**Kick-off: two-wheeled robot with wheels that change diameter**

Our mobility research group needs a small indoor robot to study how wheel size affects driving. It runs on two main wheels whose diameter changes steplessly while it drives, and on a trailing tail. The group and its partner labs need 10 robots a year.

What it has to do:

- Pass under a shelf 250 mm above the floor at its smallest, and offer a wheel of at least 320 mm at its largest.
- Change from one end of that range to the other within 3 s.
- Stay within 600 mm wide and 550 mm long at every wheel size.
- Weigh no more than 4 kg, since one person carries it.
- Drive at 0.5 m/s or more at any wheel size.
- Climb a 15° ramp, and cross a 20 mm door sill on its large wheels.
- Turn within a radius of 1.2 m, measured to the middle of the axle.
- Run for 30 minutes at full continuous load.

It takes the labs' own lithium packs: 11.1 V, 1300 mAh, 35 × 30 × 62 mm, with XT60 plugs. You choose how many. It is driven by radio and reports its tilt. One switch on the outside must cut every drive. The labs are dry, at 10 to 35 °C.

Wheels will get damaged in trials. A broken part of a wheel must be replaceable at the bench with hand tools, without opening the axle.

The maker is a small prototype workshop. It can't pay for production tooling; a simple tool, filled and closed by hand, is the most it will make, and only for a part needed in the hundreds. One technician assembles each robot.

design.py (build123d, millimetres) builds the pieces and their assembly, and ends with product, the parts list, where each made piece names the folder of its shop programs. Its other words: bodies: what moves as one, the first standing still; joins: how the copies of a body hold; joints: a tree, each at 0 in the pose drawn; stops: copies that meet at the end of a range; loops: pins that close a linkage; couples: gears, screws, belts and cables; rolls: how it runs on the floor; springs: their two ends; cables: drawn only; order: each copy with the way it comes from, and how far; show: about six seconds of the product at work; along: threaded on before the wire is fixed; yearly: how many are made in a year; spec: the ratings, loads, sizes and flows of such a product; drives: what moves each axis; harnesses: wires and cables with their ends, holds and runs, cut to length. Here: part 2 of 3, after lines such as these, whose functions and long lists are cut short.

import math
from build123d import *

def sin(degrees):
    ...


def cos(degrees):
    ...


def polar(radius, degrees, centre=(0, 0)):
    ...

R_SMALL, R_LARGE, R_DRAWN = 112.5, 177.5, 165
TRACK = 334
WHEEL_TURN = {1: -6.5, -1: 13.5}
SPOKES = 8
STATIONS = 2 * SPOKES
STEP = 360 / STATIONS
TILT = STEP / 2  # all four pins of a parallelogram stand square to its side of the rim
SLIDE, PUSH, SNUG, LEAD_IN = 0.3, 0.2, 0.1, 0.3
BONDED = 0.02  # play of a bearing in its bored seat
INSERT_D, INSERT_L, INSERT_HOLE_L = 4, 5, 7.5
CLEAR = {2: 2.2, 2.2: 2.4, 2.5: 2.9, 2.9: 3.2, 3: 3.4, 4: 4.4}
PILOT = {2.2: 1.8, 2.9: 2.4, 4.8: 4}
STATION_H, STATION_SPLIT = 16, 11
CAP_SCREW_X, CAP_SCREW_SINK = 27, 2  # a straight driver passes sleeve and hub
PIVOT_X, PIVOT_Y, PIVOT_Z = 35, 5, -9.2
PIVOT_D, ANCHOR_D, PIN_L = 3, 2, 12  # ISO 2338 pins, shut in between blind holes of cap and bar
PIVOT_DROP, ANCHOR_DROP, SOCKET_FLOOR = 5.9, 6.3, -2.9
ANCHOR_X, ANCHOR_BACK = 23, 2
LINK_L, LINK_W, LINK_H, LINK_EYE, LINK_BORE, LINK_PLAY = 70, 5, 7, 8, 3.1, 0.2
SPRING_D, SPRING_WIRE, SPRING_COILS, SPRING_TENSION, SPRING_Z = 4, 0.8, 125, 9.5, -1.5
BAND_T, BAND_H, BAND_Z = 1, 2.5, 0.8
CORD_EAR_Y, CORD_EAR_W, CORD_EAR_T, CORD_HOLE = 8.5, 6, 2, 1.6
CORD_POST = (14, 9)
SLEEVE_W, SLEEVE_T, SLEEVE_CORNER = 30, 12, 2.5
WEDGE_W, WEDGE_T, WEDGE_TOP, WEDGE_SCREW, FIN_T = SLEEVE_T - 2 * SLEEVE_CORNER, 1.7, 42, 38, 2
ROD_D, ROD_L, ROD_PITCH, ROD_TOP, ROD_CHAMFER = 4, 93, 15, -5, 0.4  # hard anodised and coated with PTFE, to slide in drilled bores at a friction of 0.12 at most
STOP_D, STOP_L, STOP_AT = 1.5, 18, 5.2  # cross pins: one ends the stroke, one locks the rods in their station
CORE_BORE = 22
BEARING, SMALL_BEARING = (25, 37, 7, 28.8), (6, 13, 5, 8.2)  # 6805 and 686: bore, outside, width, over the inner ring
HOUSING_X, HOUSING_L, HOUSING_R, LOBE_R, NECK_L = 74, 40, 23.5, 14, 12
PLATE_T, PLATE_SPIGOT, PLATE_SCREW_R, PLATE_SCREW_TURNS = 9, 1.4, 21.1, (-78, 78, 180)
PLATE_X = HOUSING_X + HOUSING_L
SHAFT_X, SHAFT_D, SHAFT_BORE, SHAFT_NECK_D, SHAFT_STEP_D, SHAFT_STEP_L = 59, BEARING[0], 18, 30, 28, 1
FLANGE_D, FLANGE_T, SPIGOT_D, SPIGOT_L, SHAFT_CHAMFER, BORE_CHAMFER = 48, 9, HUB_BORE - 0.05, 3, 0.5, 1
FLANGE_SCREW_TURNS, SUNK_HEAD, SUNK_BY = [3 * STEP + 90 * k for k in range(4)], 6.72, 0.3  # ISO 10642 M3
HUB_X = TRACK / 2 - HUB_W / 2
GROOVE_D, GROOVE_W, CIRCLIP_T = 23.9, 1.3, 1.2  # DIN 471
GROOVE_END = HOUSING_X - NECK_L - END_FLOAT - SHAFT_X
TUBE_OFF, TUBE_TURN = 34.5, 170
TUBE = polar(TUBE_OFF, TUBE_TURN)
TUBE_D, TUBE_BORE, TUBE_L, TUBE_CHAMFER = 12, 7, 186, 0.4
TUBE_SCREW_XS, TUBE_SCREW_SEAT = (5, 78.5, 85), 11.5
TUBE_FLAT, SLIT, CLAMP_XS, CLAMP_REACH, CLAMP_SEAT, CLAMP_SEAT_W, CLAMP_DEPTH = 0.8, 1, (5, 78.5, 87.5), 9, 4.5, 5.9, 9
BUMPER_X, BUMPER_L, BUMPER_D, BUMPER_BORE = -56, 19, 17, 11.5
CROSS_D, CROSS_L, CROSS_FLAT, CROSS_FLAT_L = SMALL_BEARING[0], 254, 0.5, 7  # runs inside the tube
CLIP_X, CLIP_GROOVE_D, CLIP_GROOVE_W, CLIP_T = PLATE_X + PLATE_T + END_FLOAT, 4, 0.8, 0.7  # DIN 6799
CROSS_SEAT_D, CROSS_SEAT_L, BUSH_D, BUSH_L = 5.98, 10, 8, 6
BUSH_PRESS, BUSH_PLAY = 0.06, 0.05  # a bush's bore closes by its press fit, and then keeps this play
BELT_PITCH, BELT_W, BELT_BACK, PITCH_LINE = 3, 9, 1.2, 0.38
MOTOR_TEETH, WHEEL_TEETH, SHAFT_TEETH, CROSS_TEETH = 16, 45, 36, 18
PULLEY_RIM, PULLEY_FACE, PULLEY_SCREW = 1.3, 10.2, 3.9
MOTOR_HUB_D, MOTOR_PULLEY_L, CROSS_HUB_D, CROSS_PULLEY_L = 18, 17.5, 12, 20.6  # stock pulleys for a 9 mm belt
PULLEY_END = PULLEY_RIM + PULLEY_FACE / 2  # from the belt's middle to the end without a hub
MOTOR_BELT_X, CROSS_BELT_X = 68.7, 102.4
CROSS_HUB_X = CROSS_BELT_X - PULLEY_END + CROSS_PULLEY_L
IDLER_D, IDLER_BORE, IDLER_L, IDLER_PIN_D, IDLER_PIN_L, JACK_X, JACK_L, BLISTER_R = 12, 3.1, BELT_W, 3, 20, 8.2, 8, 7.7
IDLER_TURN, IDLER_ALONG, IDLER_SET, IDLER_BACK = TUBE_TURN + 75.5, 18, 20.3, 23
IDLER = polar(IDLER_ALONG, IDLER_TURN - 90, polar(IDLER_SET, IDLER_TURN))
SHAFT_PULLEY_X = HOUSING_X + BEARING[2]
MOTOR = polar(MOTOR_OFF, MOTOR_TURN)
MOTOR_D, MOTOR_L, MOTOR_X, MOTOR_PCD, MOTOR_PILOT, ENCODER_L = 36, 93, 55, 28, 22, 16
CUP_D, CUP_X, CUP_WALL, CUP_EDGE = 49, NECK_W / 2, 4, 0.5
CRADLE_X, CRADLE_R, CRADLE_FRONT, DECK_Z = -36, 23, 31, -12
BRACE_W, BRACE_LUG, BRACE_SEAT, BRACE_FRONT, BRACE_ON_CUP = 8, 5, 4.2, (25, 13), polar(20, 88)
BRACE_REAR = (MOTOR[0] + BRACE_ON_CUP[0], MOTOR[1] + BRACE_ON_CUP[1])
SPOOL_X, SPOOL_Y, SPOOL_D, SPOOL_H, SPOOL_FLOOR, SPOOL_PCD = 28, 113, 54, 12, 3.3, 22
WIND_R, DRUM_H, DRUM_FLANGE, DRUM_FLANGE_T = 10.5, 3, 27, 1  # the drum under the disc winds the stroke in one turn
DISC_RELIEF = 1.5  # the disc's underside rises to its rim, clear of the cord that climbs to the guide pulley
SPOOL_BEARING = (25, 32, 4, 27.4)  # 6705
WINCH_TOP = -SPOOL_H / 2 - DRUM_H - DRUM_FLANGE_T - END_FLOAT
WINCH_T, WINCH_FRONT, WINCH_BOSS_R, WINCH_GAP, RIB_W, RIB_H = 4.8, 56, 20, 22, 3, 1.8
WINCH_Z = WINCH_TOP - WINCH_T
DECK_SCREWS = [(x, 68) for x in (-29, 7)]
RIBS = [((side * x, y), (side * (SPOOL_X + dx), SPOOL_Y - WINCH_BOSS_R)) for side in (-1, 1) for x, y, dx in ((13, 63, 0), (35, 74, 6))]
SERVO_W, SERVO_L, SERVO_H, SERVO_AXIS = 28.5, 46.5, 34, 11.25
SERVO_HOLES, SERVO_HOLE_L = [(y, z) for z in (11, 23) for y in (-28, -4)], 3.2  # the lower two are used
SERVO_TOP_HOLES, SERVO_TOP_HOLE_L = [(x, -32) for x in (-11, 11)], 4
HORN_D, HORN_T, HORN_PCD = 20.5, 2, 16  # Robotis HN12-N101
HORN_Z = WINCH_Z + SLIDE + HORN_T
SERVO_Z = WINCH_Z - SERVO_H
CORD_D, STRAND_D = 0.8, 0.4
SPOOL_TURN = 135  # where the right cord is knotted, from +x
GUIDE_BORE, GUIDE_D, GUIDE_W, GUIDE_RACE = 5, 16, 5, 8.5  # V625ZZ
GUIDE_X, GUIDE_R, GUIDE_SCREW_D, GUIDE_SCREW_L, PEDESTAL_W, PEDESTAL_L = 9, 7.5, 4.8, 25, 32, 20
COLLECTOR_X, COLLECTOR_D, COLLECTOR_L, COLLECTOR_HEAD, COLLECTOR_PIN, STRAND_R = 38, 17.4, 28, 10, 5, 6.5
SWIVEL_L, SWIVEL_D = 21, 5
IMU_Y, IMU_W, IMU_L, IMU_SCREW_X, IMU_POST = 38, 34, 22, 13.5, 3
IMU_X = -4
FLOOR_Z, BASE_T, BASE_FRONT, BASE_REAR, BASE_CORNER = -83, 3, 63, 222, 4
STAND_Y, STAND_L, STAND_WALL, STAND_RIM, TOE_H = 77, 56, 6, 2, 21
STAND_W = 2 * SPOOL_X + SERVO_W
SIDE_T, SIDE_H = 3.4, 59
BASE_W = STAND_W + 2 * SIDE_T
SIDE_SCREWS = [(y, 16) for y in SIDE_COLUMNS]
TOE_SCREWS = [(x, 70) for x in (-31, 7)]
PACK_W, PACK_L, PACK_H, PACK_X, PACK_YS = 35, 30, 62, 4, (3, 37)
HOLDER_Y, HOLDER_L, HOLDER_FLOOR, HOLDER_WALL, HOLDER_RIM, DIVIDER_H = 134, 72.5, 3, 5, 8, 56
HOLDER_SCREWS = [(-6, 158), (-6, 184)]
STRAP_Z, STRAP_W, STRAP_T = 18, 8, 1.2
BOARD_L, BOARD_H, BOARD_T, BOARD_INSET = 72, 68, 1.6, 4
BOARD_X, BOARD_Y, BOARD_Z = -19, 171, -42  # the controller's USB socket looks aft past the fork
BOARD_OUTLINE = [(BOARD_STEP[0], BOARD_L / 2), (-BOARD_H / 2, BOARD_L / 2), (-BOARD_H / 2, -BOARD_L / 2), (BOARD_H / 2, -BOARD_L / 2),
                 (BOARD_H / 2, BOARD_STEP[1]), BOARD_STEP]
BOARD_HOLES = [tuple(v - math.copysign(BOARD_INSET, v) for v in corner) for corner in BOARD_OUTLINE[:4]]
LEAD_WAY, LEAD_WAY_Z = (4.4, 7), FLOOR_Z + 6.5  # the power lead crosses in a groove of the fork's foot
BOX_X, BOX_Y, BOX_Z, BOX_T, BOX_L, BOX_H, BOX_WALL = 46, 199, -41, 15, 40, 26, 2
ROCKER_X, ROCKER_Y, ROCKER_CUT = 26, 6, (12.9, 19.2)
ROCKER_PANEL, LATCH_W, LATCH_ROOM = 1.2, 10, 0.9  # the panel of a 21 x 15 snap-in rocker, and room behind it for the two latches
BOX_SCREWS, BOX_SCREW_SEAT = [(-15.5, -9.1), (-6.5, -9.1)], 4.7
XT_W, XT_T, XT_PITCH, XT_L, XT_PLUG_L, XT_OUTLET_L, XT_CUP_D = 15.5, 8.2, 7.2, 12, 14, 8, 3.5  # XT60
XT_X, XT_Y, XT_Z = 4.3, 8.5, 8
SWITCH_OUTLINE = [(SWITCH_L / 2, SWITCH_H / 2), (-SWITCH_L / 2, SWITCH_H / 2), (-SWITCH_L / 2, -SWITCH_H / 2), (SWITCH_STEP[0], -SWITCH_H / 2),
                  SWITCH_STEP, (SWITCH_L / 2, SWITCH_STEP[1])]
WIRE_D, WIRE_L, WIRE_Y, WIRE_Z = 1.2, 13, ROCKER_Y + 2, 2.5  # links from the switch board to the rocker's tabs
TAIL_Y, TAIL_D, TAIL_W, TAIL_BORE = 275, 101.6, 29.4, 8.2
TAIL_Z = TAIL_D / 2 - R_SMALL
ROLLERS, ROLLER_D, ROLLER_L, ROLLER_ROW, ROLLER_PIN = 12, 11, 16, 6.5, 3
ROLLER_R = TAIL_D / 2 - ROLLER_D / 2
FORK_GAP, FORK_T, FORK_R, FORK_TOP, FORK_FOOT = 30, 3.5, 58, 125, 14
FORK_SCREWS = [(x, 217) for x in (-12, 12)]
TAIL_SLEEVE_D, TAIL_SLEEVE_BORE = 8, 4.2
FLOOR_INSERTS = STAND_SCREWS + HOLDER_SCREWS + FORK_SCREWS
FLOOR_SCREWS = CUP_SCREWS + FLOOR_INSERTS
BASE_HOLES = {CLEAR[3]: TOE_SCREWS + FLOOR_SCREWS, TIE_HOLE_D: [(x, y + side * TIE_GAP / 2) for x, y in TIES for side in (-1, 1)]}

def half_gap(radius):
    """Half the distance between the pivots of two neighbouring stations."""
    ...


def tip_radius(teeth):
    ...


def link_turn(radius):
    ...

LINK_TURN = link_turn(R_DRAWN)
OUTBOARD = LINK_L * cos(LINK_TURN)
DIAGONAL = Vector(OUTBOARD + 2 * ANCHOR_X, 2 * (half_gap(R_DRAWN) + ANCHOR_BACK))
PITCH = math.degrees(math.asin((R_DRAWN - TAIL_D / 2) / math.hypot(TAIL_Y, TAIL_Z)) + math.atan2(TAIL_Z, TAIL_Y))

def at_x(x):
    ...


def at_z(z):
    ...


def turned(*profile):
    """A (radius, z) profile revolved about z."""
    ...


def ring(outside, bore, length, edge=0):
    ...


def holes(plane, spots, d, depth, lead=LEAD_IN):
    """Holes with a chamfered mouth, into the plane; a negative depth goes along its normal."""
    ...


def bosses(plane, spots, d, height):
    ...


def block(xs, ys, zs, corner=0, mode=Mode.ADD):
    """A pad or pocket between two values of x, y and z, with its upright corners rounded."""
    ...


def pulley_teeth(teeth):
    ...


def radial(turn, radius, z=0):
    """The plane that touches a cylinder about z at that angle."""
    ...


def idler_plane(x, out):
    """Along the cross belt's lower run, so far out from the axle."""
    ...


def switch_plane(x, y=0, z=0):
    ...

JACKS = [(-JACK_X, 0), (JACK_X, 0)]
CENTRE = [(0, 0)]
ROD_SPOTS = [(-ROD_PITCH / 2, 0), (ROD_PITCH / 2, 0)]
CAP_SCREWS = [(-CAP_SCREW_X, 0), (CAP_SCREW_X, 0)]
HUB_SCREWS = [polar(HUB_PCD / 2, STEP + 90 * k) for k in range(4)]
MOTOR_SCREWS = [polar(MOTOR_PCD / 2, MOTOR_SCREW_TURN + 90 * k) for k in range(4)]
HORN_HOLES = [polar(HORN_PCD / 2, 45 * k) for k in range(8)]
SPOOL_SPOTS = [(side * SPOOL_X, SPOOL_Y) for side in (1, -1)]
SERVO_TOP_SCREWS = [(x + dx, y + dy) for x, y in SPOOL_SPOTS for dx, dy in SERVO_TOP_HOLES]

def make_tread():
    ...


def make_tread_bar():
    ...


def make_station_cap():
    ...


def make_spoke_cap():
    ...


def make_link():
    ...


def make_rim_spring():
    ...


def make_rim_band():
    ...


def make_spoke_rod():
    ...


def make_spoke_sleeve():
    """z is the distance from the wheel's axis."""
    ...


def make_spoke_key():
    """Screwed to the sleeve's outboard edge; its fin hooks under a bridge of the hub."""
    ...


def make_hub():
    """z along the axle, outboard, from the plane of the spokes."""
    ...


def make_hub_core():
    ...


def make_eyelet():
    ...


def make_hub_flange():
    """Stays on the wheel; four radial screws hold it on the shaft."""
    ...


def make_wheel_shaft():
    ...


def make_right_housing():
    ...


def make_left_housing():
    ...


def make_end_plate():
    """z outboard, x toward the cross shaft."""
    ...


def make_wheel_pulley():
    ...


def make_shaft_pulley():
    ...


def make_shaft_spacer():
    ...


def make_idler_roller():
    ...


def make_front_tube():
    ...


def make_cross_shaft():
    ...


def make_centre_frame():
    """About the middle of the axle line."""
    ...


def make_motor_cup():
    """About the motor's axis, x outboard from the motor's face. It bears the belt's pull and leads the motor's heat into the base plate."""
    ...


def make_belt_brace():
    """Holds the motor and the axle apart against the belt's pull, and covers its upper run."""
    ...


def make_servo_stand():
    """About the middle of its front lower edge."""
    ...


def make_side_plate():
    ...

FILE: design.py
def make_winch_deck():
    """About the middle of the axle line. It carries the spools' bearings, and leads the cords' pull straight back into the centre frame."""
    half, knee = STAND_W / 2, STAND_Y - 5
    with BuildPart() as deck:
        with BuildSketch(at_z(WINCH_Z)):
            Polygon((CRADLE_X, WINCH_FRONT), (CUP_X, WINCH_FRONT), (CUP_X, WINCH_FRONT + 4), (half, knee), (half, SPOOL_Y), (-half, SPOOL_Y), (-half, knee),
                    align=None)
            with Locations((0, SPOOL_Y)):  # way of the leads and of the motor's warm air
                RectangleRounded(WINCH_GAP, 2 * (SPOOL_Y - STAND_Y - 2), 5, mode=Mode.SUBTRACT)
            with Locations(*SPOOL_SPOTS):
                Circle(WINCH_BOSS_R)
        extrude(amount=WINCH_T)
        with BuildSketch(at_z(WINCH_TOP)):
            for start, end in RIBS:
                SlotCenterPoint((Vector(start) + Vector(end)) / 2, end, RIB_W)
        extrude(amount=RIB_H)
        holes(at_z(WINCH_TOP), SPOOL_SPOTS, SPOOL_BEARING[1] + BONDED, SPOOL_BEARING[2])
        holes(at_z(WINCH_TOP), SPOOL_SPOTS, SPOOL_BEARING[1] - 2, WINCH_T, lead=0)
        holes(at_z(WINCH_TOP), DECK_SCREWS, CLEAR[3], WINCH_T, lead=0)
        holes(at_z(WINCH_TOP), SERVO_TOP_SCREWS, CLEAR[2.5], WINCH_T, lead=0)
    return deck.part


def make_spool():
    """z = 0 in the middle of the disc. The cord comes up from the drum through one of the eight holes in the floor, and is knotted there."""
    rim, half, root, flange, journal = SPOOL_D / 2, SPOOL_H / 2, WIND_R - CORD_D / 2, DRUM_FLANGE / 2, (SPOOL_BEARING[0] - BONDED) / 2
    drum, foot = -half - DRUM_H, WINCH_TOP - SPOOL_BEARING[2]
    with BuildPart() as spool:
        with BuildSketch(Plane.XZ):
            Polygon((0, -half), (root, -half), (rim, DISC_RELIEF - half), (rim, -3), (rim - 2.4, -1.5), (rim - 2.4, 1.5), (rim, 3), (rim, half - 0.8),
                    (rim - 0.8, half), (rim - 4, half), (rim - 7, SPOOL_FLOOR - half), (0, SPOOL_FLOOR - half), align=None)
            Polygon((0, foot), (journal - LEAD_IN, foot), (journal, foot + LEAD_IN), (journal, drum - DRUM_FLANGE_T), (flange, drum - DRUM_FLANGE_T),
                    (flange, drum), (root, drum), (root, -half), (0, -half), align=None)
        revolve(axis=Axis.Z)
        holes(at_z(foot), CENTRE, HORN_D + SNUG, foot - HORN_Z)
        holes(at_z(HORN_Z), CENTRE, 8 + PUSH, -SPOOL_H)
        holes(at_z(HORN_Z), HORN_HOLES[::2], CLEAR[2], -SPOOL_H, lead=0)
        holes(at_z(-half), [polar(SPOOL_PCD / 2, STEP + 45 * k) for k in range(8)], CLEAR[2.5], -SPOOL_H, lead=0)
    return spool.part


def make_collector():
    """The strands are tied through its eight holes; the swivel's eye is pinned in its middle."""
    rim = COLLECTOR_D / 2
    with BuildPart() as collector:
        with BuildSketch(Plane.XZ):
            Polygon((0, 0), (rim - 0.5, 0), (rim, 0.5), (rim, COLLECTOR_HEAD - 2), (5, COLLECTOR_HEAD + 1), (5, COLLECTOR_L - 1),
                    (4, COLLECTOR_L), (0, COLLECTOR_L), align=None)
        revolve(axis=Axis.Z)
        with BuildSketch(Plane.XZ, Plane.YZ):  # fins that keep it in the shaft's bore
            Polygon((0.1 - rim, 1), (rim - 0.1, 1), (rim - 0.1, COLLECTOR_L - 1), (rim - 1, COLLECTOR_L), (1 - rim, COLLECTOR_L),
                    (0.1 - rim, COLLECTOR_L - 1), align=None)
        extrude(amount=FIN_T / 2, both=True)
        holes(Plane.XY, CENTRE, 4 + PUSH, -2 * COLLECTOR_PIN)
        holes(Plane.XY, [polar(STRAND_R, STEP * (2 * k + 1)) for k in range(SPOKES)], CORD_HOLE, -COLLECTOR_L, lead=0)
        holes(at_x(rim), [(0, COLLECTOR_PIN)], STOP_D + SNUG, COLLECTOR_D, lead=0)
    return collector.part


def make_base_plate():
    """y from the axle, z = 0 on its underside."""
    with BuildPart() as plate:
        block((-BASE_W / 2, BASE_W / 2), (BASE_FRONT, BASE_REAR), (0, BASE_T), BASE_CORNER)
        for d, spots in BASE_HOLES.items():
            holes(at_z(BASE_T), spots, d, BASE_T, lead=0)
    return plate.part


def make_battery_holder():
    """About its front lower edge, in the robot's middle plane."""
    inner, outer = PACK_X - HOLDER_WALL, PACK_X + PACK_W
    posts = [(BOARD_Y - HOLDER_Y + y, BOARD_Z - FLOOR_Z + z) for z, y in BOARD_HOLES]
    feet = [(x, y - HOLDER_Y) for x, y in HOLDER_SCREWS]
    box_y, box_z = BOX_Y - HOLDER_Y, BOX_Z - FLOOR_Z
    with BuildPart() as holder:
        block((inner - 9, outer), (0, HOLDER_L), (0, HOLDER_RIM), 2)
        block((inner, outer - 1), (PACK_YS[0], HOLDER_L), (0, DIVIDER_H))  # short of the packs, so that the strap bears on them
        block((inner, PACK_X), (PACK_YS[0], HOLDER_L), (0, HOLDER_FLOOR + PACK_H))
        block((inner, PACK_X), (PACK_YS[0], PACK_YS[0] + HOLDER_WALL), (0, posts[-1][1]))
        for y in PACK_YS:
            block((PACK_X, outer + SLIDE), (y - SLIDE, y + PACK_L + SLIDE), (HOLDER_FLOOR, DIVIDER_H), mode=Mode.SUBTRACT)
        block((outer + SLIDE, BOX_X), (box_y - BOX_L / 2, box_y + BOX_L / 2), (box_z - BOX_H / 2, box_z + BOX_H / 2))  # back of the switch box
        block((outer - 2, BOX_X), (PACK_YS[1] + PACK_L + SLIDE, HOLDER_L), (box_z - BOX_H / 2, box_z + BOX_H / 2))
        bosses(at_x(PACK_X), posts, 7, BOARD_X - PACK_X)
        holes(at_x(BOARD_X), posts, PILOT[2.9], -9.5, lead=0)
        holes(at_x(BOX_X), [(box_y + y, box_z + z) for y, z in BOX_SCREWS], PILOT[2.2], 5.5, lead=0)
        with BuildSketch(switch_plane(BOX_X, box_y, box_z)):  # room for the switch board's parts
            Polygon(*SWITCH_OUTLINE, align=None)
        extrude(amount=1.8, mode=Mode.SUBTRACT)
        holes(Plane.XY, feet, INSERT_D, -HOLDER_RIM, lead=0)
    return holder.part


def make_control_board():
    with BuildPart() as board:
        with BuildSketch() as outline:
            Polygon(*BOARD_OUTLINE, align=None)
            fillet(outline.vertices(), 1.5)
        extrude(amount=BOARD_T)
        holes(at_z(BOARD_T), BOARD_HOLES, CLEAR[2.9], BOARD_T, lead=0)
    return board.part


def make_switch_box():
    """About the middle of its open back, x outward."""
    half_l, half_h, (cut_w, cut_h) = BOX_L / 2, BOX_H / 2, ROCKER_CUT
    with BuildPart() as box:
        with BuildSketch(Plane.YZ):
            RectangleRounded(BOX_L, BOX_H, 2)
        extrude(amount=BOX_T)
        with BuildSketch(Plane.YZ):
            with Locations((ROCKER_Y, 0)):
                RectangleRounded(cut_w + 5, cut_h + 5, 1.5)
        extrude(amount=ROCKER_X)
        block((0, BOX_T - BOX_WALL), (BOX_WALL - half_l, half_l - BOX_WALL), (BOX_WALL + 1 - half_h, half_h - BOX_WALL - 1), mode=Mode.SUBTRACT)
        block((0, ROCKER_X), (ROCKER_Y - cut_w / 2, ROCKER_Y + cut_w / 2), (-cut_h / 2, cut_h / 2), mode=Mode.SUBTRACT)
        with BuildSketch(Plane.YZ):
            with Locations((ROCKER_Y, 0)):
                Rectangle(LATCH_W, cut_h + 2 * LATCH_ROOM)
        extrude(amount=ROCKER_X - ROCKER_PANEL, mode=Mode.SUBTRACT)
        for y, up in XT_SPOTS:
            with BuildSketch(Plane.XY):
                with Locations((0, y)):
                    Rectangle(2 * XT_X + XT_T + PUSH, XT_W + PUSH)
            extrude(amount=up * half_h, mode=Mode.SUBTRACT)
        bosses(Plane.YZ, BOX_SCREWS, 7.5, BOX_T)
        holes(at_x(BOX_T), BOX_SCREWS, CLEAR[2.2], BOX_T)
        holes(at_x(BOX_T), BOX_SCREWS, 5, BOX_T - BOX_SCREW_SEAT)
    return box.part


XT_SPOTS = [(-XT_Y, 1), (XT_Y, 1), (XT_Y, -1)]  # two inlets above, the outlet below


def make_link_wire():
    with BuildPart() as wire:
        bosses(Plane.XY, CENTRE, WIRE_D, WIRE_L)
    return wire.part


def make_switch_board():
    with BuildPart() as board:
        with BuildSketch() as outline:
            Polygon(*SWITCH_OUTLINE, align=None)
            fillet(outline.vertices(), 1)
        extrude(amount=BOARD_T)
        holes(at_z(BOARD_T), [(-WIRE_Y, up * WIRE_Z) for up in (1, -1)], WIRE_D + PUSH, BOARD_T, lead=0)
    return board.part


def make_tail_fork():
    """About the middle of the tail axle."""
    half, rear, floor = FORK_GAP / 2 + FORK_T, BASE_REAR - TAIL_Y, FLOOR_Z - TAIL_Z
    with BuildPart() as fork:
        with BuildSketch(Plane.YZ) as cheek:
            with BuildLine():
                hood = CenterArc((0, 0), FORK_R, FORK_TOP, 186 - FORK_TOP)
                Polyline(hood @ 1, (0, -6), polar(6, 35), hood @ 0)
            make_face()
            fillet(cheek.vertices().sort_by(Axis.Y)[-1], 2)
            Circle(7)
            with Locations(polar(44, 141), polar(44, 172)):
                Circle(3.5, mode=Mode.SUBTRACT)
            with BuildSketch(mode=Mode.SUBTRACT) as windows:
                Polygon((-37, -1), (-14, -1), (-35, 10), align=None)
                Polygon((-33, 13), (-16, 11), (-26, 27), align=None)
                fillet(windows.vertices(), 1)
        extrude(amount=half, both=True)
        block((-half, half), (rear - FORK_FOOT, rear), (floor, 12), 2)
        with BuildSketch(Plane.YZ):
            with Locations((rear - FORK_FOOT, LEAD_WAY_Z - TAIL_Z)):
                RectangleRounded(2 * LEAD_WAY[0], LEAD_WAY[1], 2)
        extrude(amount=half, both=True, mode=Mode.SUBTRACT)
        holes(at_x(FORK_GAP / 2), CENTRE, TAIL_D + 5, FORK_GAP, lead=0)
        holes(at_x(half), CENTRE, CLEAR[4], 2 * half, lead=0)
        holes(at_z(floor), [(x, y - TAIL_Y) for x, y in FORK_SCREWS], INSERT_D, -INSERT_HOLE_L, lead=0)
    return fork.part


def make_tail_sleeve():
    return ring(TAIL_SLEEVE_D, TAIL_SLEEVE_BORE, FORK_GAP, LEAD_IN)


# ---------------------------------------------------------------- bought units

def make_gearmotor():
    with BuildPart() as motor:
        bosses(Plane.XY, CENTRE, MOTOR_D, -MOTOR_L)
        bosses(Plane.XY, CENTRE, MOTOR_PILOT, 2)
        holes(at_z(2), CENTRE, CROSS_D + 0.1, 14, lead=0)
        holes(Plane.XY, MOTOR_SCREWS, 3, 6, lead=0)
    return motor.part


def make_encoder_cap():
    return turned((0, 0), (0, -ENCODER_L), (MOTOR_D / 2 - 2, -ENCODER_L), (MOTOR_D / 2 - 0.5, 1.5 - ENCODER_L), (MOTOR_D / 2 - 0.5, 0))


def make_motor_shaft():
    with BuildPart() as shaft:
        bosses(at_z(-12), CENTRE, CROSS_D, 31)
        chamfer(shaft.edges().sort_by(Axis.Z)[-1], 0.4)
        block((CROSS_D / 2 - CROSS_FLAT, CROSS_D), (-CROSS_D, CROSS_D), (2.5, 20), mode=Mode.SUBTRACT)
    return shaft.part


def small_pulley(teeth, hub_d, length):
    face = length - PULLEY_RIM - PULLEY_FACE
    with BuildPart() as pulley:
        bosses(Plane.XY, CENTRE, hub_d, face)
        extrude(at_z(face) * pulley_teeth(teeth), amount=PULLEY_FACE)
        for z in (face, length):
            bosses(at_z(z), CENTRE, 2 * tip_radius(teeth) + 3, -PULLEY_RIM)
        holes(Plane.XY, CENTRE, CROSS_D, -length)
        holes(at_z(length), CENTRE, CROSS_D, length)
        holes(at_x(hub_d / 2), [(0, PULLEY_SCREW)], 3, hub_d / 2, lead=0)
    return pulley.part


def make_motor_pulley():
    return small_pulley(MOTOR_TEETH, MOTOR_HUB_D, MOTOR_PULLEY_L)


def make_cross_pulley():
    return small_pulley(CROSS_TEETH, CROSS_HUB_D, CROSS_PULLEY_L)


def belt(*wheels):
    """A loop round wheels (centre, radius) in turn; one of negative radius lies on its back."""
    with BuildPart() as part:
        for out, mode in ((BELT_BACK, Mode.ADD), (0, Mode.SUBTRACT)):
            with BuildSketch():
                with BuildLine():
                    runs = []
                    for (a, r_a), (b, r_b) in zip(wheels, wheels[1:] + wheels[:1]):
                        normal = math.degrees(math.atan2(b[1] - a[1], b[0] - a[0]) - math.acos((r_a - r_b) / math.dist(a, b)))
                        runs.append(Line(polar(r_a + out, normal, a), polar(r_b + out, normal, b)))
                    for run, after in zip(runs, runs[1:] + runs[:1]):
                        TangentArc(run @ 1, after @ 0, tangent=run % 1)
                make_face()
            extrude(amount=BELT_W / 2, both=True, mode=mode)
    return part.part


def make_motor_belt():
    return belt((*CENTRE, tip_radius(WHEEL_TEETH)), (MOTOR, tip_radius(MOTOR_TEETH)))


def make_cross_belt():
    return belt((*CENTRE, tip_radius(SHAFT_TEETH)), (TUBE, tip_radius(CROSS_TEETH)), (IDLER, -IDLER_D / 2 - BELT_BACK))


SERVO_SOCKET = (-16, 22)


def make_servo():
    with BuildPart() as servo:
        block((-SERVO_W / 2, SERVO_W / 2), (SERVO_AXIS - SERVO_L, SERVO_AXIS), (0, SERVO_H))
        chamfer(servo.edges().filter_by(Axis.Z), 2)
        holes(at_z(SERVO_H), CENTRE, 8.1, 6, lead=0)
        holes(at_z(SERVO_H), SERVO_TOP_HOLES, 2.5, SERVO_TOP_HOLE_L, lead=0)
        for side in (-1, 1):
            holes(at_x(side * SERVO_W / 2), SERVO_HOLES, 2.5, side * SERVO_HOLE_L, lead=0)
            with BuildSketch(at_x(side * SERVO_W / 2)):
                with Locations(SERVO_SOCKET):
                    Rectangle(4.4, 12.6)
            extrude(amount=-side * 5, mode=Mode.SUBTRACT)
    return servo.part


def make_servo_horn():
    with BuildPart() as horn:
        bosses(Plane.XY, CENTRE, HORN_D, -HORN_T)
        bosses(at_z(2), CENTRE, 8, -HORN_T - SLIDE - 8)
        holes(Plane.XY, HORN_HOLES, 2, HORN_T, lead=0)
    return horn.part


def make_guide_pulley():
    root, rim, shield, half = GUIDE_R - CORD_D * 0.7, GUIDE_D / 2, GUIDE_RACE / 2 + 0.1, GUIDE_W / 2
    side = [(rim, 1.1), (rim, half), (rim - 1.5, half), (rim - 1.5, half - 0.3), (shield, half - 0.3)]
    return turned(*[(r, -z) for r, z in reversed(side)], (root, 0), *side)


def make_guide_race():
    return ring(GUIDE_RACE, GUIDE_BORE, GUIDE_W)


def make_swivel_barrel():
    with BuildPart() as barrel:
        add(turned((0, -15), (1.5, -15), (SWIVEL_D / 2, -12), (SWIVEL_D / 2, -2), (2, -1), (1.05, -1), (1.05, -8), (0, -8)))
        with Locations(Pos(0, 0, 3.3 - SWIVEL_L) * Rot(90, 0, 0)):
            Torus(2.7, 0.6)
    return barrel.part


def make_swivel_eye():
    with BuildPart() as eye:
        bosses(Plane.XY, CENTRE, 2, -8)
        bosses(Plane.XY, CENTRE, 4, 8)
        holes(at_x(2), [(0, COLLECTOR_PIN)], STOP_D, 4, lead=0)
    return eye.part


def make_omni_wheel():
    with BuildPart() as wheel:
        bosses(at_z(-TAIL_W / 2), CENTRE, 15, TAIL_W)
        with BuildSketch():  # six swept spokes
            for k in range(6):
                with BuildLine(mode=Mode.PRIVATE) as spoke:
                    RadiusArc(polar(6, 60 * k), polar(35.5, 60 * k - 50), 24)
                SlotArc(spoke.line.edge(), 3.2)
        extrude(amount=5, both=True)
        with Locations((0, 0, -ROLLER_ROW)):
            add(ring(76, 68, 2 * ROLLER_ROW))
        for row, side in enumerate((1, -1)):
            with BuildSketch(at_z(side * ROLLER_ROW)):
                Circle(TAIL_D / 2 - 2)
                Circle(34, mode=Mode.SUBTRACT)
                with PolarLocations(ROLLER_R, ROLLERS, row * 180 / ROLLERS):
                    Rectangle(ROLLER_D + 1, ROLLER_L + 0.6, mode=Mode.SUBTRACT)
            extrude(amount=4, both=True)
        with Locations(*ROLLER_SEATS):
            Cylinder(ROLLER_PIN / 2, ROLLER_L + 2)
        holes(at_z(TAIL_W / 2), CENTRE, TAIL_BORE, TAIL_W)
    return wheel.part


ROLLER_SEATS = [Rot(0, 0, (k + row / 2) * 360 / ROLLERS) * Pos(ROLLER_R, 0, side * ROLLER_ROW) * Rot(90, 0, 0)
                for row, side in enumerate((1, -1)) for k in range(ROLLERS)]


def make_omni_roller():
    half, bore = ROLLER_L / 2, (ROLLER_PIN + PUSH) / 2
    end = math.sqrt((TAIL_D / 2) ** 2 - half ** 2) - ROLLER_R
    with BuildPart() as roller:
        with BuildSketch(Plane.XZ):
            with BuildLine():
                ThreePointArc((end, -half), (ROLLER_D / 2, 0), (end, half))
                Polyline((end, half), (bore, half), (bore, -half), (end, -half))
            make_face()
        revolve(axis=Axis.Z)
    return roller.part


def make_battery():
    with BuildPart() as pack:
        block((0, PACK_W), (0, PACK_L), (0, PACK_H))
        fillet(pack.edges(), 2.5)
        block((PACK_W - 10.5, PACK_W - 3), (3, 15.4), (PACK_H, PACK_H + 4.2), 0.5)  # JST XH balance plug, its short lead folded under it
        holes(at_x(PACK_W - 3), [(5.45 + 2.5 * k, PACK_H + 2.1) for k in range(4)], 1.2, 5, lead=0)
    return pack.part


def make_battery_strap():
    inner, outer = PACK_X - HOLDER_WALL, PACK_X + PACK_W
    with BuildPart() as strap:
        block((inner - STRAP_T, outer + STRAP_T), (PACK_YS[0] - STRAP_T, HOLDER_L + STRAP_T), (0, STRAP_W), STRAP_T)
        block((inner, outer), (PACK_YS[0], HOLDER_L), (0, STRAP_W), mode=Mode.SUBTRACT)
    return strap.part


def xt60_outline(inset=0):
    with BuildSketch() as sketch:  # the chamfered side is minus
        Rectangle(XT_T - 2 * inset, XT_W - 2 * inset)
        chamfer(sketch.vertices().group_by(Axis.Y)[-1], 2.4 - 0.6 * inset)
    return sketch.sketch


def make_xt60(length, male, cups):
    with BuildPart() as half:
        extrude(xt60_outline(), amount=length)
        extrude(at_z(length) * xt60_outline(0.8), amount=-8 if male else 7.8, mode=Mode.SUBTRACT if male else Mode.ADD)
        if cups:
            bosses(Plane.XY, [(0, -XT_PITCH / 2), (0, XT_PITCH / 2)], XT_CUP_D, -4)
    return half.part


ROCKER_TAB = 3.9


def make_rocker_switch():
    with BuildPart() as switch:
        block((-10.5, 10.5), (-7.5, 7.5), (0, 2), 1)
        block((-9.5, 9.5), (-6.35, 6.35), (-11, 0))
        for x in (-ROCKER_TAB, ROCKER_TAB - 0.8):
            block((x, x + 0.8), (-2.4, 2.4), (-17.1, -11))
        with BuildSketch(Plane.XZ):
            Polygon((-8.3, 2), (8.3, 2), (8.3, 5.1), (0, 3.1), (-8.3, 3.1), align=None)
        extrude(amount=5, both=True)
    return switch.part


def make_inertial_board():
    with BuildPart() as board:
        block((-IMU_W / 2, IMU_W / 2), (-IMU_L / 2, IMU_L / 2), (0, BOARD_T), 2)
        block((-2.6, 2.6), (-4, 0), (0, BOARD_T + 1.1))
        block((-3, 3), (IMU_L / 2 - 4.3, IMU_L / 2), (0, BOARD_T + 3))  # JST SH socket
        holes(at_z(BOARD_T), [(-IMU_SCREW_X, 0), (IMU_SCREW_X, 0)], CLEAR[2.2], BOARD_T, lead=0)
    return board.part


def make_bumper():
    return ring(BUMPER_D, BUMPER_BORE, BUMPER_L, 0.6)


# ---------------------------------------------------------------- standard parts

def hex_socket(z, across, depth):
    with BuildSketch(at_z(z)) as sketch:
        RegularPolygon(across / 2, 6, major_radius=False)
    extrude(sketch.sketch, amount=-depth, mode=Mode.SUBTRACT)


def make_cap_screw(d, length):
    head, key = {2: (3.8, 1.5), 3: (5.5, 2.5), 4: (7, 3)}[d]
    with BuildPart() as screw:
        add(turned((0, -length), (0.38 * d, -length), (d / 2, 0.12 * d - length), (d / 2, 0), (head / 2, 0), (head / 2, 0.9 * d), (0.45 * head, d), (0, d)))
        hex_socket(d, key, 0.55 * d)
    return screw.part


def make_button_screw(d, length):
    head, key = {2.5: (4.7, 1.5), 3: (5.7, 2)}[d]
    with BuildPart() as screw:
        with BuildSketch(Plane.XZ):
            with BuildLine():
                Polyline((0.22 * head, 0.55 * d), (0, 0.55 * d), (0, -length), (0.38 * d, -length), (d / 2, 0.12 * d - length), (d / 2, 0), (head / 2, 0), (head / 2, 0.25))
                RadiusArc((head / 2, 0.25), (0.22 * head, 0.55 * d), -0.6 * head)
            make_face()
        revolve(axis=Axis.Z)
        hex_socket(0.55 * d, key, 0.4 * d)
    return screw.part


def make_tapping_screw(d, length):
    head, height = 1.9 * d, 0.83 * d
    with BuildPart() as screw:
        add(turned((0, -length), (0.1 * d, -length), (d / 2, 0.8 * d - length), (d / 2, 0), (head / 2, 0), (head / 2, 0.58 * height), (head / 3, height), (0, height)))
        with BuildSketch(at_z(height)):
            Rectangle(d, 0.25 * d)
            Rectangle(0.25 * d, d)
        extrude(amount=-0.54 * height, mode=Mode.SUBTRACT)
    return screw.part


def make_sunk_screw(length):
    with BuildPart() as screw:
        add(turned((0, -length), (1.2, -length), (1.5, 0.3 - length), (1.5, 1.5 - SUNK_HEAD / 2), (SUNK_HEAD / 2, 0), (0, 0)))
        hex_socket(0, 2, 1.3)
    return screw.part


def make_set_screw(length):
    with BuildPart() as screw:
        add(turned((0, -length), (1.15, -length), (1.5, 0.35 - length), (1.5, 0), (0, 0)))
        hex_socket(0, 1.5, 0.4 * length)
    return screw.part


def make_pin(d, length):
    with BuildPart() as pin:
        bosses(Plane.XY, CENTRE, d, length)
        chamfer(pin.edges().filter_by(GeomType.CIRCLE), d / 10)
    return pin.part


def make_insert():
    return turned((1.5, -INSERT_L), (INSERT_D / 2, -INSERT_L), (INSERT_D / 2, 0), (1.5, 0))


def make_lock_nut():
    with BuildPart() as nut:
        with BuildSketch():
            RegularPolygon(3.5, 6, major_radius=False)
        extrude(amount=3.2)
        bosses(Plane.XY, CENTRE, 6.6, 5)
        holes(at_z(5), CENTRE, 4, 5, lead=0)
    return nut.part


def make_inner_ring(size):
    return ring(size[3], size[0], size[2])


def make_outer_ring(size):
    bore, outside, width, inner = size
    shield, lip = inner / 2 + 0.1, outside / 2 - (inner - bore) / 2
    return turned((shield, 0.3), (lip, 0.3), (lip, 0), (outside / 2 - 0.3, 0), (outside / 2, 0.3), (outside / 2, width - 0.3),
                  (outside / 2 - 0.3, width), (lip, width), (lip, width - 0.3), (shield, width - 0.3))


def make_circlip():
    lugs = [(14.3, -3), (14.3, 3)]
    with BuildPart() as clip:
        with BuildSketch():
            with Locations((-0.7, 0)):
                Circle(14.2)
            with Locations(*lugs):
                Circle(2.2)
                Circle(1, mode=Mode.SUBTRACT)
            Circle(GROOVE_D / 2, mode=Mode.SUBTRACT)
            Rectangle(20, 1.8, align=(Align.MIN, Align.CENTER), mode=Mode.SUBTRACT)
        extrude(amount=CIRCLIP_T)
    return clip.part


def make_e_clip():
    with BuildPart() as clip:
        add(ring(9, CLIP_GROOVE_D, CLIP_T))
        block((0, 5), (-1.67, 1.67), (0, CLIP_T), mode=Mode.SUBTRACT)
    return clip.part


# ---------------------------------------------------------------- places

SIDES = {1: "right", -1: "left"}
ON_X, FLIP = Rot(0, 90, 0), Rot(180, 0, 0)  # a piece's z along x; upside down
BODY = Pos(0, 0, R_DRAWN) * Rot(-PITCH, 0, 0)
AXLE = {side: Pos(0, 0, R_DRAWN) * Rot(WHEEL_TURN[side], 0, 0) * Rot(0, 0, 90 - 90 * side) for side in SIDES}
WHEEL = {side: AXLE[side] * Pos(TRACK / 2, 0, 0) for side in SIDES}


def on_axle(side, x):
    """Turning with a wheel, z outboard."""
    return AXLE[side] * Pos(x, 0, 0) * ON_X


def across(side, x, spot=(0, 0), turn=0):
    """On the body at (y, z), z outboard and x at that angle from aft."""
    return BODY * Plane(origin=(side * x, *spot), x_dir=(0, *polar(1, turn)), z_dir=(side, 0, 0)).location


def from_below(spots, z):
    return [BODY * Pos(x, y, z) * FLIP for x, y in spots]


# Stations: the even ones on spokes, the odd ones outboard. Gap k lies between stations k and k + 1.
RIM = [(side, k) for side in SIDES for k in range(STATIONS)]
STATION = [WHEEL[side] * Rot(STEP * k, 0, 0) * Pos(OUTBOARD * (k % 2), 0, R_DRAWN) for side, k in RIM]
SPOKE = [WHEEL[side] * Rot(STEP * k, 0, 0) for side, k in RIM[::2]]
GAP = [WHEEL[side] * Rot(STEP * k + TILT, 0, 0) * Pos(0, 0, (R_DRAWN + PIVOT_Z) * cos(TILT) + PIVOT_Y * sin(TILT)) for side, k in RIM]


def in_gap(n, x, free, back=0):
    """A pin of gap n, x from the middle of the spoke's station or of the free one."""
    return GAP[n] * Pos(x + OUTBOARD * free, (-1) ** (n + free) * (half_gap(R_DRAWN) + back), 0)


def stations_of(n):
    """The spoke's station and the free station beside gap n."""
    after = n - n % STATIONS + (n + 1) % STATIONS
    return (after, n) if n % 2 else (n, after)


GAPS = range(len(RIM))

LINK = [in_gap(n, x, False) * Rot(0, 0, -(-1) ** n * LINK_TURN) for n in GAPS for x in (-PIVOT_X, PIVOT_X)]
PIVOT = [link * Pos(x, 0, -PIVOT_DROP) for link in LINK for x in (0, LINK_L)]
PULL = [in_gap(n, -ANCHOR_X, False, ANCHOR_BACK) * Rot(0, 0, -(-1) ** n * DIAGONAL.get_angle(Vector(1, 0))) for n in GAPS]
ANCHOR = [pull * Pos(x, 0, -ANCHOR_DROP) for pull in PULL for x in (0, DIAGONAL.length)]
ROD = [station * Pos(x, y, ROD_TOP - ROD_L) for station in STATION[::2] for x, y in ROD_SPOTS]
STOP_PIN, ROD_PIN = [[station * Pos(-STOP_L / 2, 0, ROD_TOP - down) * ON_X for station in STATION[::2]] for down in (ROD_L - STOP_AT, STOP_AT)]
CAP_SCREW = [station * Pos(x, y, CAP_SCREW_SINK - STATION_H) * FLIP for station in STATION for x, y in CAP_SCREWS]
EYELET = [spoke * Rot(STEP, 0, 0) * Pos(0, 0, CORE_BORE / 2 - 0.25) for spoke in SPOKE]
HUB_INSERT = [on_axle(side, HUB_X) * Pos(*spot) * FLIP for side in SIDES for spot in HUB_SCREWS]
FLANGE_SCREW = [on_axle(side, HUB_X - FLANGE_T / 2) * radial(turn, FLANGE_D / 2 - SUNK_BY).location for side in SIDES for turn in FLANGE_SCREW_TURNS]
COLLECTOR = [on_axle(side, COLLECTOR_X + R_DRAWN - R_SMALL) for side in SIDES]

BEARING_SPOTS = [(1, HOUSING_X), (1, PLATE_X + PLATE_T - BEARING[2]), (-1, HOUSING_X - NECK_L), (-1, PLATE_X + PLATE_T - BEARING[2])]
END_PLATE = [across(side, PLATE_X, turn=TUBE_TURN) for side in SIDES]
PLATE_SCREW = [plate * Pos(*polar(PLATE_SCREW_R, turn), PLATE_T) for plate in END_PLATE for turn in PLATE_SCREW_TURNS]
CROSS_BEARING = [across(side, PLATE_X + PLATE_T - SMALL_BEARING[2], TUBE) for side in SIDES]
CROSS_PULLEY = [across(-side, -CROSS_HUB_X, TUBE, 180) for side in SIDES]
MOTOR_FLAT_TURN = -108
MOTOR_PULLEY = across(1, MOTOR_BELT_X + PULLEY_END - MOTOR_PULLEY_L, MOTOR, MOTOR_FLAT_TURN)
SET_SCREW = [pulley * Pos(CROSS_D / 2 - CROSS_FLAT + 3, 0, PULLEY_SCREW) * ON_X for pulley in (*CROSS_PULLEY, MOTOR_PULLEY)]
ROLLER = [across(side, CROSS_BELT_X, IDLER) for side in SIDES]
JACK_SCREW, JACK_INSERT = [[BODY * idler_plane(side * CROSS_BELT_X + x, out).location for side in SIDES for x, _ in JACKS]
                           for out in (IDLER_SET + IDLER_PIN_D / 2 + JACK_L, IDLER_BACK + BLISTER_R - LEAD_IN)]
TUBE_SCREW = [BODY * Pos(side * x, TUBE[0], TUBE[1] + TUBE_SCREW_SEAT) for x in TUBE_SCREW_XS for side in SIDES]
CLAMP_SCREW = from_below([(side * x, TUBE[0] - CLAMP_REACH) for x in CLAMP_XS for side in SIDES], TUBE[1] - CLAMP_SEAT)
GEARMOTOR = across(1, MOTOR_X, MOTOR)

SPOOL = [BODY * Pos(side * SPOOL_X, SPOOL_Y, 0) * Rot(0, 0, 90 + (SPOOL_TURN - 90) * side) for side in SIDES]
GUIDE = [BODY * Pos(side * GUIDE_X, GUIDE_R, 0) for side in SIDES]
SIDE_INSERT = [across(side, STAND_W / 2, (STAND_Y + y, FLOOR_Z + z)) for side in SIDES for y, z in SIDE_SCREWS]
INSERT = (HUB_INSERT + from_below(TOE_SCREWS, FLOOR_Z + TOE_H) + [BODY * Pos(*spot, WINCH_Z) for spot in DECK_SCREWS] + SIDE_INSERT
          + from_below(FLOOR_INSERTS, FLOOR_Z) + JACK_INSERT)
INSERT_HOSTS = (["Hub-1"] * 4 + ["Hub-2"] * 4 + ["Centre frame-1"] * 4 + ["Servo stand-1"] * 6 + ["Battery holder-1"] * 2 + ["Tail fork-1"] * 2
                + ["Right housing-1"] * 2 + ["Left housing-1"] * 2)

HOLDER = BODY * Pos(0, HOLDER_Y, FLOOR_Z)
BOARD = across(-1, -BOARD_X, (BOARD_Y, BOARD_Z), 90)
IMU = BODY * Pos(IMU_X, IMU_Y, DECK_Z + IMU_POST)
BOX = BODY * Pos(BOX_X, BOX_Y, BOX_Z)
SOCKET = [BOX * Pos(XT_X, y, up * XT_Z) * Rot(0, 90 - 90 * up, 180 * (y < 0)) for y, up in XT_SPOTS]  # minus outermost
PLUG = [place * Pos(0, 0, length + XT_PLUG_L) for place, length in zip(SOCKET, (XT_L, XT_L, XT_OUTLET_L))]  # where the leads leave
TAIL = BODY * Pos(0, TAIL_Y, TAIL_Z)
OMNI = TAIL * Rot(PITCH, 0, 0) * ON_X
FORK_FACE = [across(side, FORK_GAP / 2 + FORK_T, (TAIL_Y, TAIL_Z)) for side in SIDES]

if __name__ == "__main__":
    tread, tread_bar, spoke_cap, station_cap, link = make_tread(), make_tread_bar(), make_spoke_cap(), make_station_cap(), make_link()
    rim_spring, rim_band, rod, sleeve, eyelet = make_rim_spring(), make_rim_band(), make_spoke_rod(), make_spoke_sleeve(), make_eyelet()
    hub, hub_core, wheel_shaft, shaft_pulley, end_plate = make_hub(), make_hub_core(), make_wheel_shaft(), make_shaft_pulley(), make_end_plate()
    spoke_key, hub_flange, idler_roller, idler_pin = make_spoke_key(), make_hub_flange(), make_idler_roller(), make_pin(IDLER_PIN_D, IDLER_PIN_L)
    pivot_pin, anchor_pin, stop_pin, swivel_pin = make_pin(PIVOT_D, PIN_L), make_pin(ANCHOR_D, PIN_L), make_pin(STOP_D, STOP_L), make_pin(STOP_D, 16)
    inner_ring, outer_ring = make_inner_ring(BEARING), make_outer_ring(BEARING)
    small_inner_ring, small_outer_ring = make_inner_ring(SMALL_BEARING), make_outer_ring(SMALL_BEARING)
    spool_inner_ring, spool_outer_ring = make_inner_ring(SPOOL_BEARING), make_outer_ring(SPOOL_BEARING)
    cross_pulley, cross_belt, circlip, e_clip = make_cross_pulley(), make_cross_belt(), make_circlip(), make_e_clip()
    bush = ring(BUSH_D + BUSH_PRESS, CROSS_D + BUSH_PRESS + BUSH_PLAY, BUSH_L, 0.2)
    servo, horn, spool, side_plate, guide_pulley, guide_race = make_servo(), make_servo_horn(), make_spool(), make_side_plate(), make_guide_pulley(), make_guide_race()
    collector, swivel_barrel, swivel_eye, roller = make_collector(), make_swivel_barrel(), make_swivel_eye(), make_omni_roller()
    battery, link_wire = make_battery(), make_link_wire()
    socket, plug = make_xt60(XT_L, male=True, cups=True), make_xt60(XT_PLUG_L, male=False, cups=False)
    short_screw, small_screw, plate_screw = make_tapping_screw(2.2, 6.5), make_tapping_screw(2.2, 9.5), make_tapping_screw(2.2, 16)
    board_screw, brace_screw, guide_screw = make_tapping_screw(2.9, 9.5), make_tapping_screw(2.9, 13), make_tapping_screw(GUIDE_SCREW_D, GUIDE_SCREW_L)
    hub_screw, toe_screw, spool_screw, tube_screw = make_cap_screw(3, 14), make_button_screw(3, 30), make_cap_screw(2, 12), make_button_screw(2.5, 8)
    frame_screw, deck_screw, servo_screw, flange_screw = make_button_screw(3, 8), make_button_screw(3, 10), make_button_screw(2.5, 6), make_sunk_screw(14)
    set_screw, jack_screw, insert, washer = make_set_screw(3), make_set_screw(JACK_L), make_insert(), ring(9, 4.3, 0.8)
    assembly = Compound(children=[
        BODY * Pos(0, 0, FLOOR_Z - BASE_T) * make_base_plate(),  # Base plate-1
        BODY * Pos(0, STAND_Y, FLOOR_Z) * make_servo_stand(),  # Servo stand-1
        BODY * make_centre_frame(),  # Centre frame-1
        BODY * Pos(MOTOR_X, *MOTOR) * make_motor_cup(),  # Motor cup-1
        BODY * Pos(HOUSING_X, *BRACE_FRONT) * make_belt_brace(),  # Belt brace-1
        across(1, HOUSING_X + BRACE_LUG, BRACE_FRONT) * brace_screw,  # Brace screw-1
        across(1, MOTOR_X + CUP_WALL + BRACE_SEAT, BRACE_REAR) * frame_screw,  # Cup screw-1
        *[place * insert for place in INSERT],  # Insert
        *[place * toe_screw for place in from_below(TOE_SCREWS, FLOOR_Z - BASE_T)],  # Toe screw
        *[place * frame_screw for place in from_below(FLOOR_SCREWS, FLOOR_Z - BASE_T)],  # Floor screw

        GEARMOTOR * make_gearmotor(),  # Gearmotor-1
        GEARMOTOR * Pos(0, 0, -MOTOR_L) * make_encoder_cap(),  # Encoder cap-1
        across(1, MOTOR_X, MOTOR, MOTOR_FLAT_TURN) * make_motor_shaft(),  # Motor shaft-1
        *[GEARMOTOR * Pos(*spot, CUP_WALL) * frame_screw for spot in MOTOR_SCREWS],  # Motor screw
        MOTOR_PULLEY * make_motor_pulley(),  # Motor pulley-1
        across(1, MOTOR_BELT_X) * make_motor_belt(),  # Motor belt-1
        on_axle(1, HOUSING_X - NECK_L) * make_wheel_pulley(),  # Wheel pulley-1

        across(1, 0, TUBE, 90) * make_front_tube(),  # Front tube-1
        across(1, BUMPER_X, TUBE) * make_bumper(),  # Bumper-1
        *[place * tube_screw for place in TUBE_SCREW],  # Tube screw
        *[place * brace_screw for place in CLAMP_SCREW],  # Clamp screw
        *[across(side, TUBE_L / 2 - BUSH_L, TUBE) * bush for side in SIDES],  # Tube bush
        across(1, 0, TUBE, 180) * make_cross_shaft(),  # Cross shaft-1
        *[place * cross_pulley for place in CROSS_PULLEY],  # Cross pulley
        *[place * set_screw for place in SET_SCREW],  # Set screw
        *[across(1, side * CROSS_BELT_X) * cross_belt for side in SIDES],  # Cross belt
        *[place * Pos(0, 0, -IDLER_L / 2) * idler_roller for place in ROLLER],  # Idler roller
        *[place * Pos(0, 0, -IDLER_PIN_L / 2) * idler_pin for place in ROLLER],  # Idler pin
        *[place * jack_screw for place in JACK_SCREW],  # Jack screw
        *[place * small_inner_ring for place in CROSS_BEARING],  # Cross bearing inner
        *[place * small_outer_ring for place in CROSS_BEARING],  # Cross bearing outer
        *[across(side, CLIP_X, TUBE, -90) * e_clip for side in SIDES],  # E-clip
        BODY * Pos(HOUSING_X, 0, 0) * make_right_housing(),  # Right housing-1
        BODY * Pos(-HOUSING_X, 0, 0) * make_left_housing(),  # Left housing-1
        *[place * end_plate for place in END_PLATE],  # End plate
        *[place * plate_screw for place in PLATE_SCREW],  # Plate screw
        *[on_axle(side, x) * inner_ring for side, x in BEARING_SPOTS],  # Wheel bearing inner
        *[on_axle(side, x) * outer_ring for side, x in BEARING_SPOTS],  # Wheel bearing outer
        *[on_axle(side, SHAFT_X) * wheel_shaft for side in SIDES],  # Wheel shaft
        *[on_axle(side, SHAFT_PULLEY_X) * shaft_pulley for side in SIDES],  # Shaft pulley
        on_axle(-1, SHAFT_PULLEY_X - NECK_L) * make_shaft_spacer(),  # Shaft spacer-1
        *[on_axle(side, SHAFT_X + GROOVE_END - CIRCLIP_T) * circlip for side in SIDES],  # Circlip

        *[on_axle(side, TRACK / 2) * hub for side in SIDES],  # Hub
        *[on_axle(side, TRACK / 2) * hub_core for side in SIDES],  # Hub core
        *[on_axle(side, HUB_X - FLANGE_T) * hub_flange for side in SIDES],  # Hub flange
        *[place * Pos(0, 0, FLANGE_T) * hub_screw for place in HUB_INSERT],  # Hub screw
        *[place * flange_screw for place in FLANGE_SCREW],  # Flange screw
        *[place * eyelet for place in EYELET],  # Eyelet
        *[place * sleeve for place in SPOKE],  # Spoke sleeve
        *[place * spoke_key for place in SPOKE],  # Spoke key
        *[place * Pos(SLEEVE_W / 2 + WEDGE_T, 0, WEDGE_SCREW) * ON_X * short_screw for place in SPOKE],  # Key screw
        *[place * rod for place in ROD],  # Spoke rod
        *[place * stop_pin for place in STOP_PIN],  # Stop pin
        *[place * stop_pin for place in ROD_PIN],  # Rod pin
        *[place * spoke_cap for place in STATION[::2]],  # Spoke cap
        *[place * Pos(*CORD_POST, PIVOT_Z) * short_screw for place in STATION[::2]],  # Cord screw
        *[place * station_cap for place in STATION[1::2]],  # Station cap
        *[place * tread_bar for place in STATION],  # Tread bar
        *[place * tread for place in STATION],  # Tread
        *[place * small_screw for place in CAP_SCREW],  # Cap screw
        *[place * link for place in LINK],  # Link
        *[place * pivot_pin for place in PIVOT],  # Pivot pin
        *[place * anchor_pin for place in ANCHOR],  # Anchor pin
        *[place * Pos(-(ANCHOR_D + SPRING_WIRE) / 2, 0, SPRING_Z) * ON_X * Rot(0, 0, 90) * rim_spring for place in PULL],  # Rim spring
        *[place * Pos(0, 0, BAND_Z) * rim_band for place in PULL],  # Rim band

        *[BODY * Pos(side * SPOOL_X, SPOOL_Y, SERVO_Z) * servo for side in SIDES],  # Servo
        *[place * Pos(0, 0, HORN_Z) * horn for place in SPOOL],  # Servo horn
        BODY * make_winch_deck(),  # Winch deck-1
        *[BODY * Pos(*spot, WINCH_TOP) * deck_screw for spot in DECK_SCREWS],  # Deck screw
        *[BODY * Pos(*spot, WINCH_TOP) * tube_screw for spot in SERVO_TOP_SCREWS],  # Servo top screw
        *[place * Pos(0, 0, WINCH_TOP - SPOOL_BEARING[2]) * spool_inner_ring for place in SPOOL],  # Spool bearing inner
        *[place * Pos(0, 0, WINCH_TOP - SPOOL_BEARING[2]) * spool_outer_ring for place in SPOOL],  # Spool bearing outer
        *[place * spool for place in SPOOL],  # Spool
        *[place * Pos(*spot, SPOOL_FLOOR - SPOOL_H / 2) * spool_screw for place in SPOOL for spot in HORN_HOLES[::2]],  # Spool screw
        *[BODY * Pos(side * (STAND_W + SIDE_T) / 2, STAND_Y, FLOOR_Z) * side_plate for side in SIDES],  # Side plate
        *[place * Pos(0, 0, SIDE_T) * frame_screw for place in SIDE_INSERT],  # Side screw
        *[across(side, BASE_W / 2, (SPOOL_Y + y, SERVO_Z + z)) * servo_screw for side in SIDES for y, z in SERVO_HOLES[:2]],  # Servo screw
        *[place * guide_pulley for place in GUIDE],  # Guide pulley
        *[place * Pos(0, 0, -GUIDE_W / 2) * guide_race for place in GUIDE],  # Guide race
        *[place * Pos(0, 0, GUIDE_W / 2) * guide_screw for place in GUIDE],  # Guide screw
        *[place * swivel_barrel for place in COLLECTOR],  # Swivel barrel
        *[place * swivel_eye for place in COLLECTOR],  # Swivel eye
        *[place * Pos(-8, 0, COLLECTOR_PIN) * ON_X * swivel_pin for place in COLLECTOR],  # Swivel pin
        *[place * collector for place in COLLECTOR],  # Collector

        HOLDER * make_battery_holder(),  # Battery holder-1
        *[HOLDER * Pos(PACK_X, y, HOLDER_FLOOR) * battery for y in PACK_YS],  # Battery
        HOLDER * Pos(0, 0, STRAP_Z) * make_battery_strap(),  # Battery strap-1
        BOARD * make_control_board(),  # Control board-1
        *[BOARD * Pos(*spot, BOARD_T) * board_screw for spot in BOARD_HOLES],  # Board screw
        IMU * make_inertial_board(),  # Inertial board-1
        *[IMU * Pos(side * IMU_SCREW_X, 0, BOARD_T) * small_screw for side in SIDES],  # Sensor screw
        BOX * make_switch_box(),  # Switch box-1
        BOX * Pos(ROCKER_X, ROCKER_Y, 0) * ON_X * make_rocker_switch(),  # Rocker switch-1
        *[BOX * Pos(BOX_SCREW_SEAT, y, z) * ON_X * small_screw for y, z in BOX_SCREWS],  # Box screw
        BOX * switch_plane(XT_X - XT_CUP_D / 2).location * make_switch_board(),  # Switch board-1
        *[place * socket for place in SOCKET[:2]],  # XT60 socket
        *[place * Rot(0, 180, 0) * plug for place in PLUG[:2]],  # XT60 plug
        SOCKET[2] * make_xt60(XT_OUTLET_L, male=False, cups=True),  # XT60 outlet-1
        PLUG[2] * Rot(0, 180, 0) * make_xt60(XT_PLUG_L, male=True, cups=False),  # XT60 lead plug-1
        *[BOX * Pos(0, WIRE_Y, up * WIRE_Z) * ON_X * link_wire for up in (1, -1)],  # Link wire

        TAIL * make_tail_fork(),  # Tail fork-1
        OMNI * make_omni_wheel(),  # Omni wheel-1
        *[OMNI * seat * roller for seat in ROLLER_SEATS],  # Omni roller
        OMNI * Pos(0, 0, -FORK_GAP / 2) * make_tail_sleeve(),  # Tail sleeve-1
        *[place * washer for place in FORK_FACE],  # Tail washer
        FORK_FACE[0] * Pos(0, 0, 0.8) * make_cap_screw(4, 45),  # Tail screw-1
        FORK_FACE[1] * Pos(0, 0, 0.8) * make_lock_nut(),  # Tail nut-1
    ])


# ---------------------------------------------------------------- how it moves and goes together

def point(place, x=0, y=0, z=0):
    return list((place * Pos(x, y, z)).position)


def way(place, x=0, y=0, z=1):
    return list(((place * Pos(x, y, z)).position - place.position).normalized())


def copies(piece, count, group=0):
    """The names of one group of count copies."""
    return [f"{piece}-{count * group + k + 1}" for k in range(count)]


def hinge(name, on, place, **more):
    return {"name": name, "type": "hinge", "on": on, "moves": name, "at": point(place), "axis": way(place), **more}


def put(names, direction, travel):
    return {"put": [names] if isinstance(names, str) else names, "from": direction, "travel": travel}


def with_inserts(host):
    return [{"put": [host]}, *[put(f"Insert-{k + 1}", way(INSERT[k]), 8) for k, name in enumerate(INSERT_HOSTS) if name == host]]


def station_name(n):
    side, k = RIM[n]
    return f"{SIDES[side]} {'station' if k % 2 else 'spoke'} {k // 2 + 1}"


def cap_name(n):
    return f"{'Station' if n % 2 else 'Spoke'} cap-{n // 2 + 1}"


def pins_of(k, n):
    """The pins of gap n that stand in station k."""
    return (copies("Pivot pin", 4, n) + copies("Anchor pin", 2, n))[k % 2::2]


def link_name(j):
    return f"{SIDES[RIM[j // 2][0]]} link {j % (2 * STATIONS) + 1}"


UP, DOWN, AFT, RIGHT, LEFT = way(BODY), way(BODY, z=-1), way(BODY, 0, 1, 0), [1, 0, 0], [-1, 0, 0]
STROKE = [R_SMALL - R_DRAWN, R_LARGE - R_DRAWN]
WINCH = [math.degrees(travel / WIND_R) for travel in STROKE]
SWING = [sorted(hand * (LINK_TURN - link_turn(radius)) for radius in (R_SMALL, R_LARGE)) for hand in (1, -1)]
ON_SHAFT = ("Wheel pulley-1", "Shaft spacer-1")
XT_PAIRS = [*zip(copies("XT60 socket", 2), copies("XT60 plug", 2)), ("XT60 outlet-1", "XT60 lead plug-1")]

bodies = {"frame": [], "motor": ["Motor shaft-1", "Motor pulley-1", "Set screw-3"], "tail wheel": ["Omni wheel-1"],
          "cross shaft": ["Cross shaft-1", *[name for piece in ("Cross pulley", "Set screw", "Cross bearing inner", "E-clip") for name in copies(piece, 2)]]}
joints = [hinge("motor", "frame", GEARMOTOR), hinge("cross shaft", "frame", across(1, 0, TUBE)), hinge("tail wheel", "frame", OMNI)]
couples = [{"follows": "motor", "drive": "right wheel", "between": ["Motor pulley-1", "Wheel pulley-1"], "belt": "Motor belt-1"},
           {"follows": "cross shaft", "drive": "right wheel", "between": ["Cross pulley-1", "Shaft pulley-1"], "belt": "Cross belt-1"},
           {"follows": "left wheel", "drive": "cross shaft", "between": ["Shaft pulley-2", "Cross pulley-2"], "belt": "Cross belt-2"}]
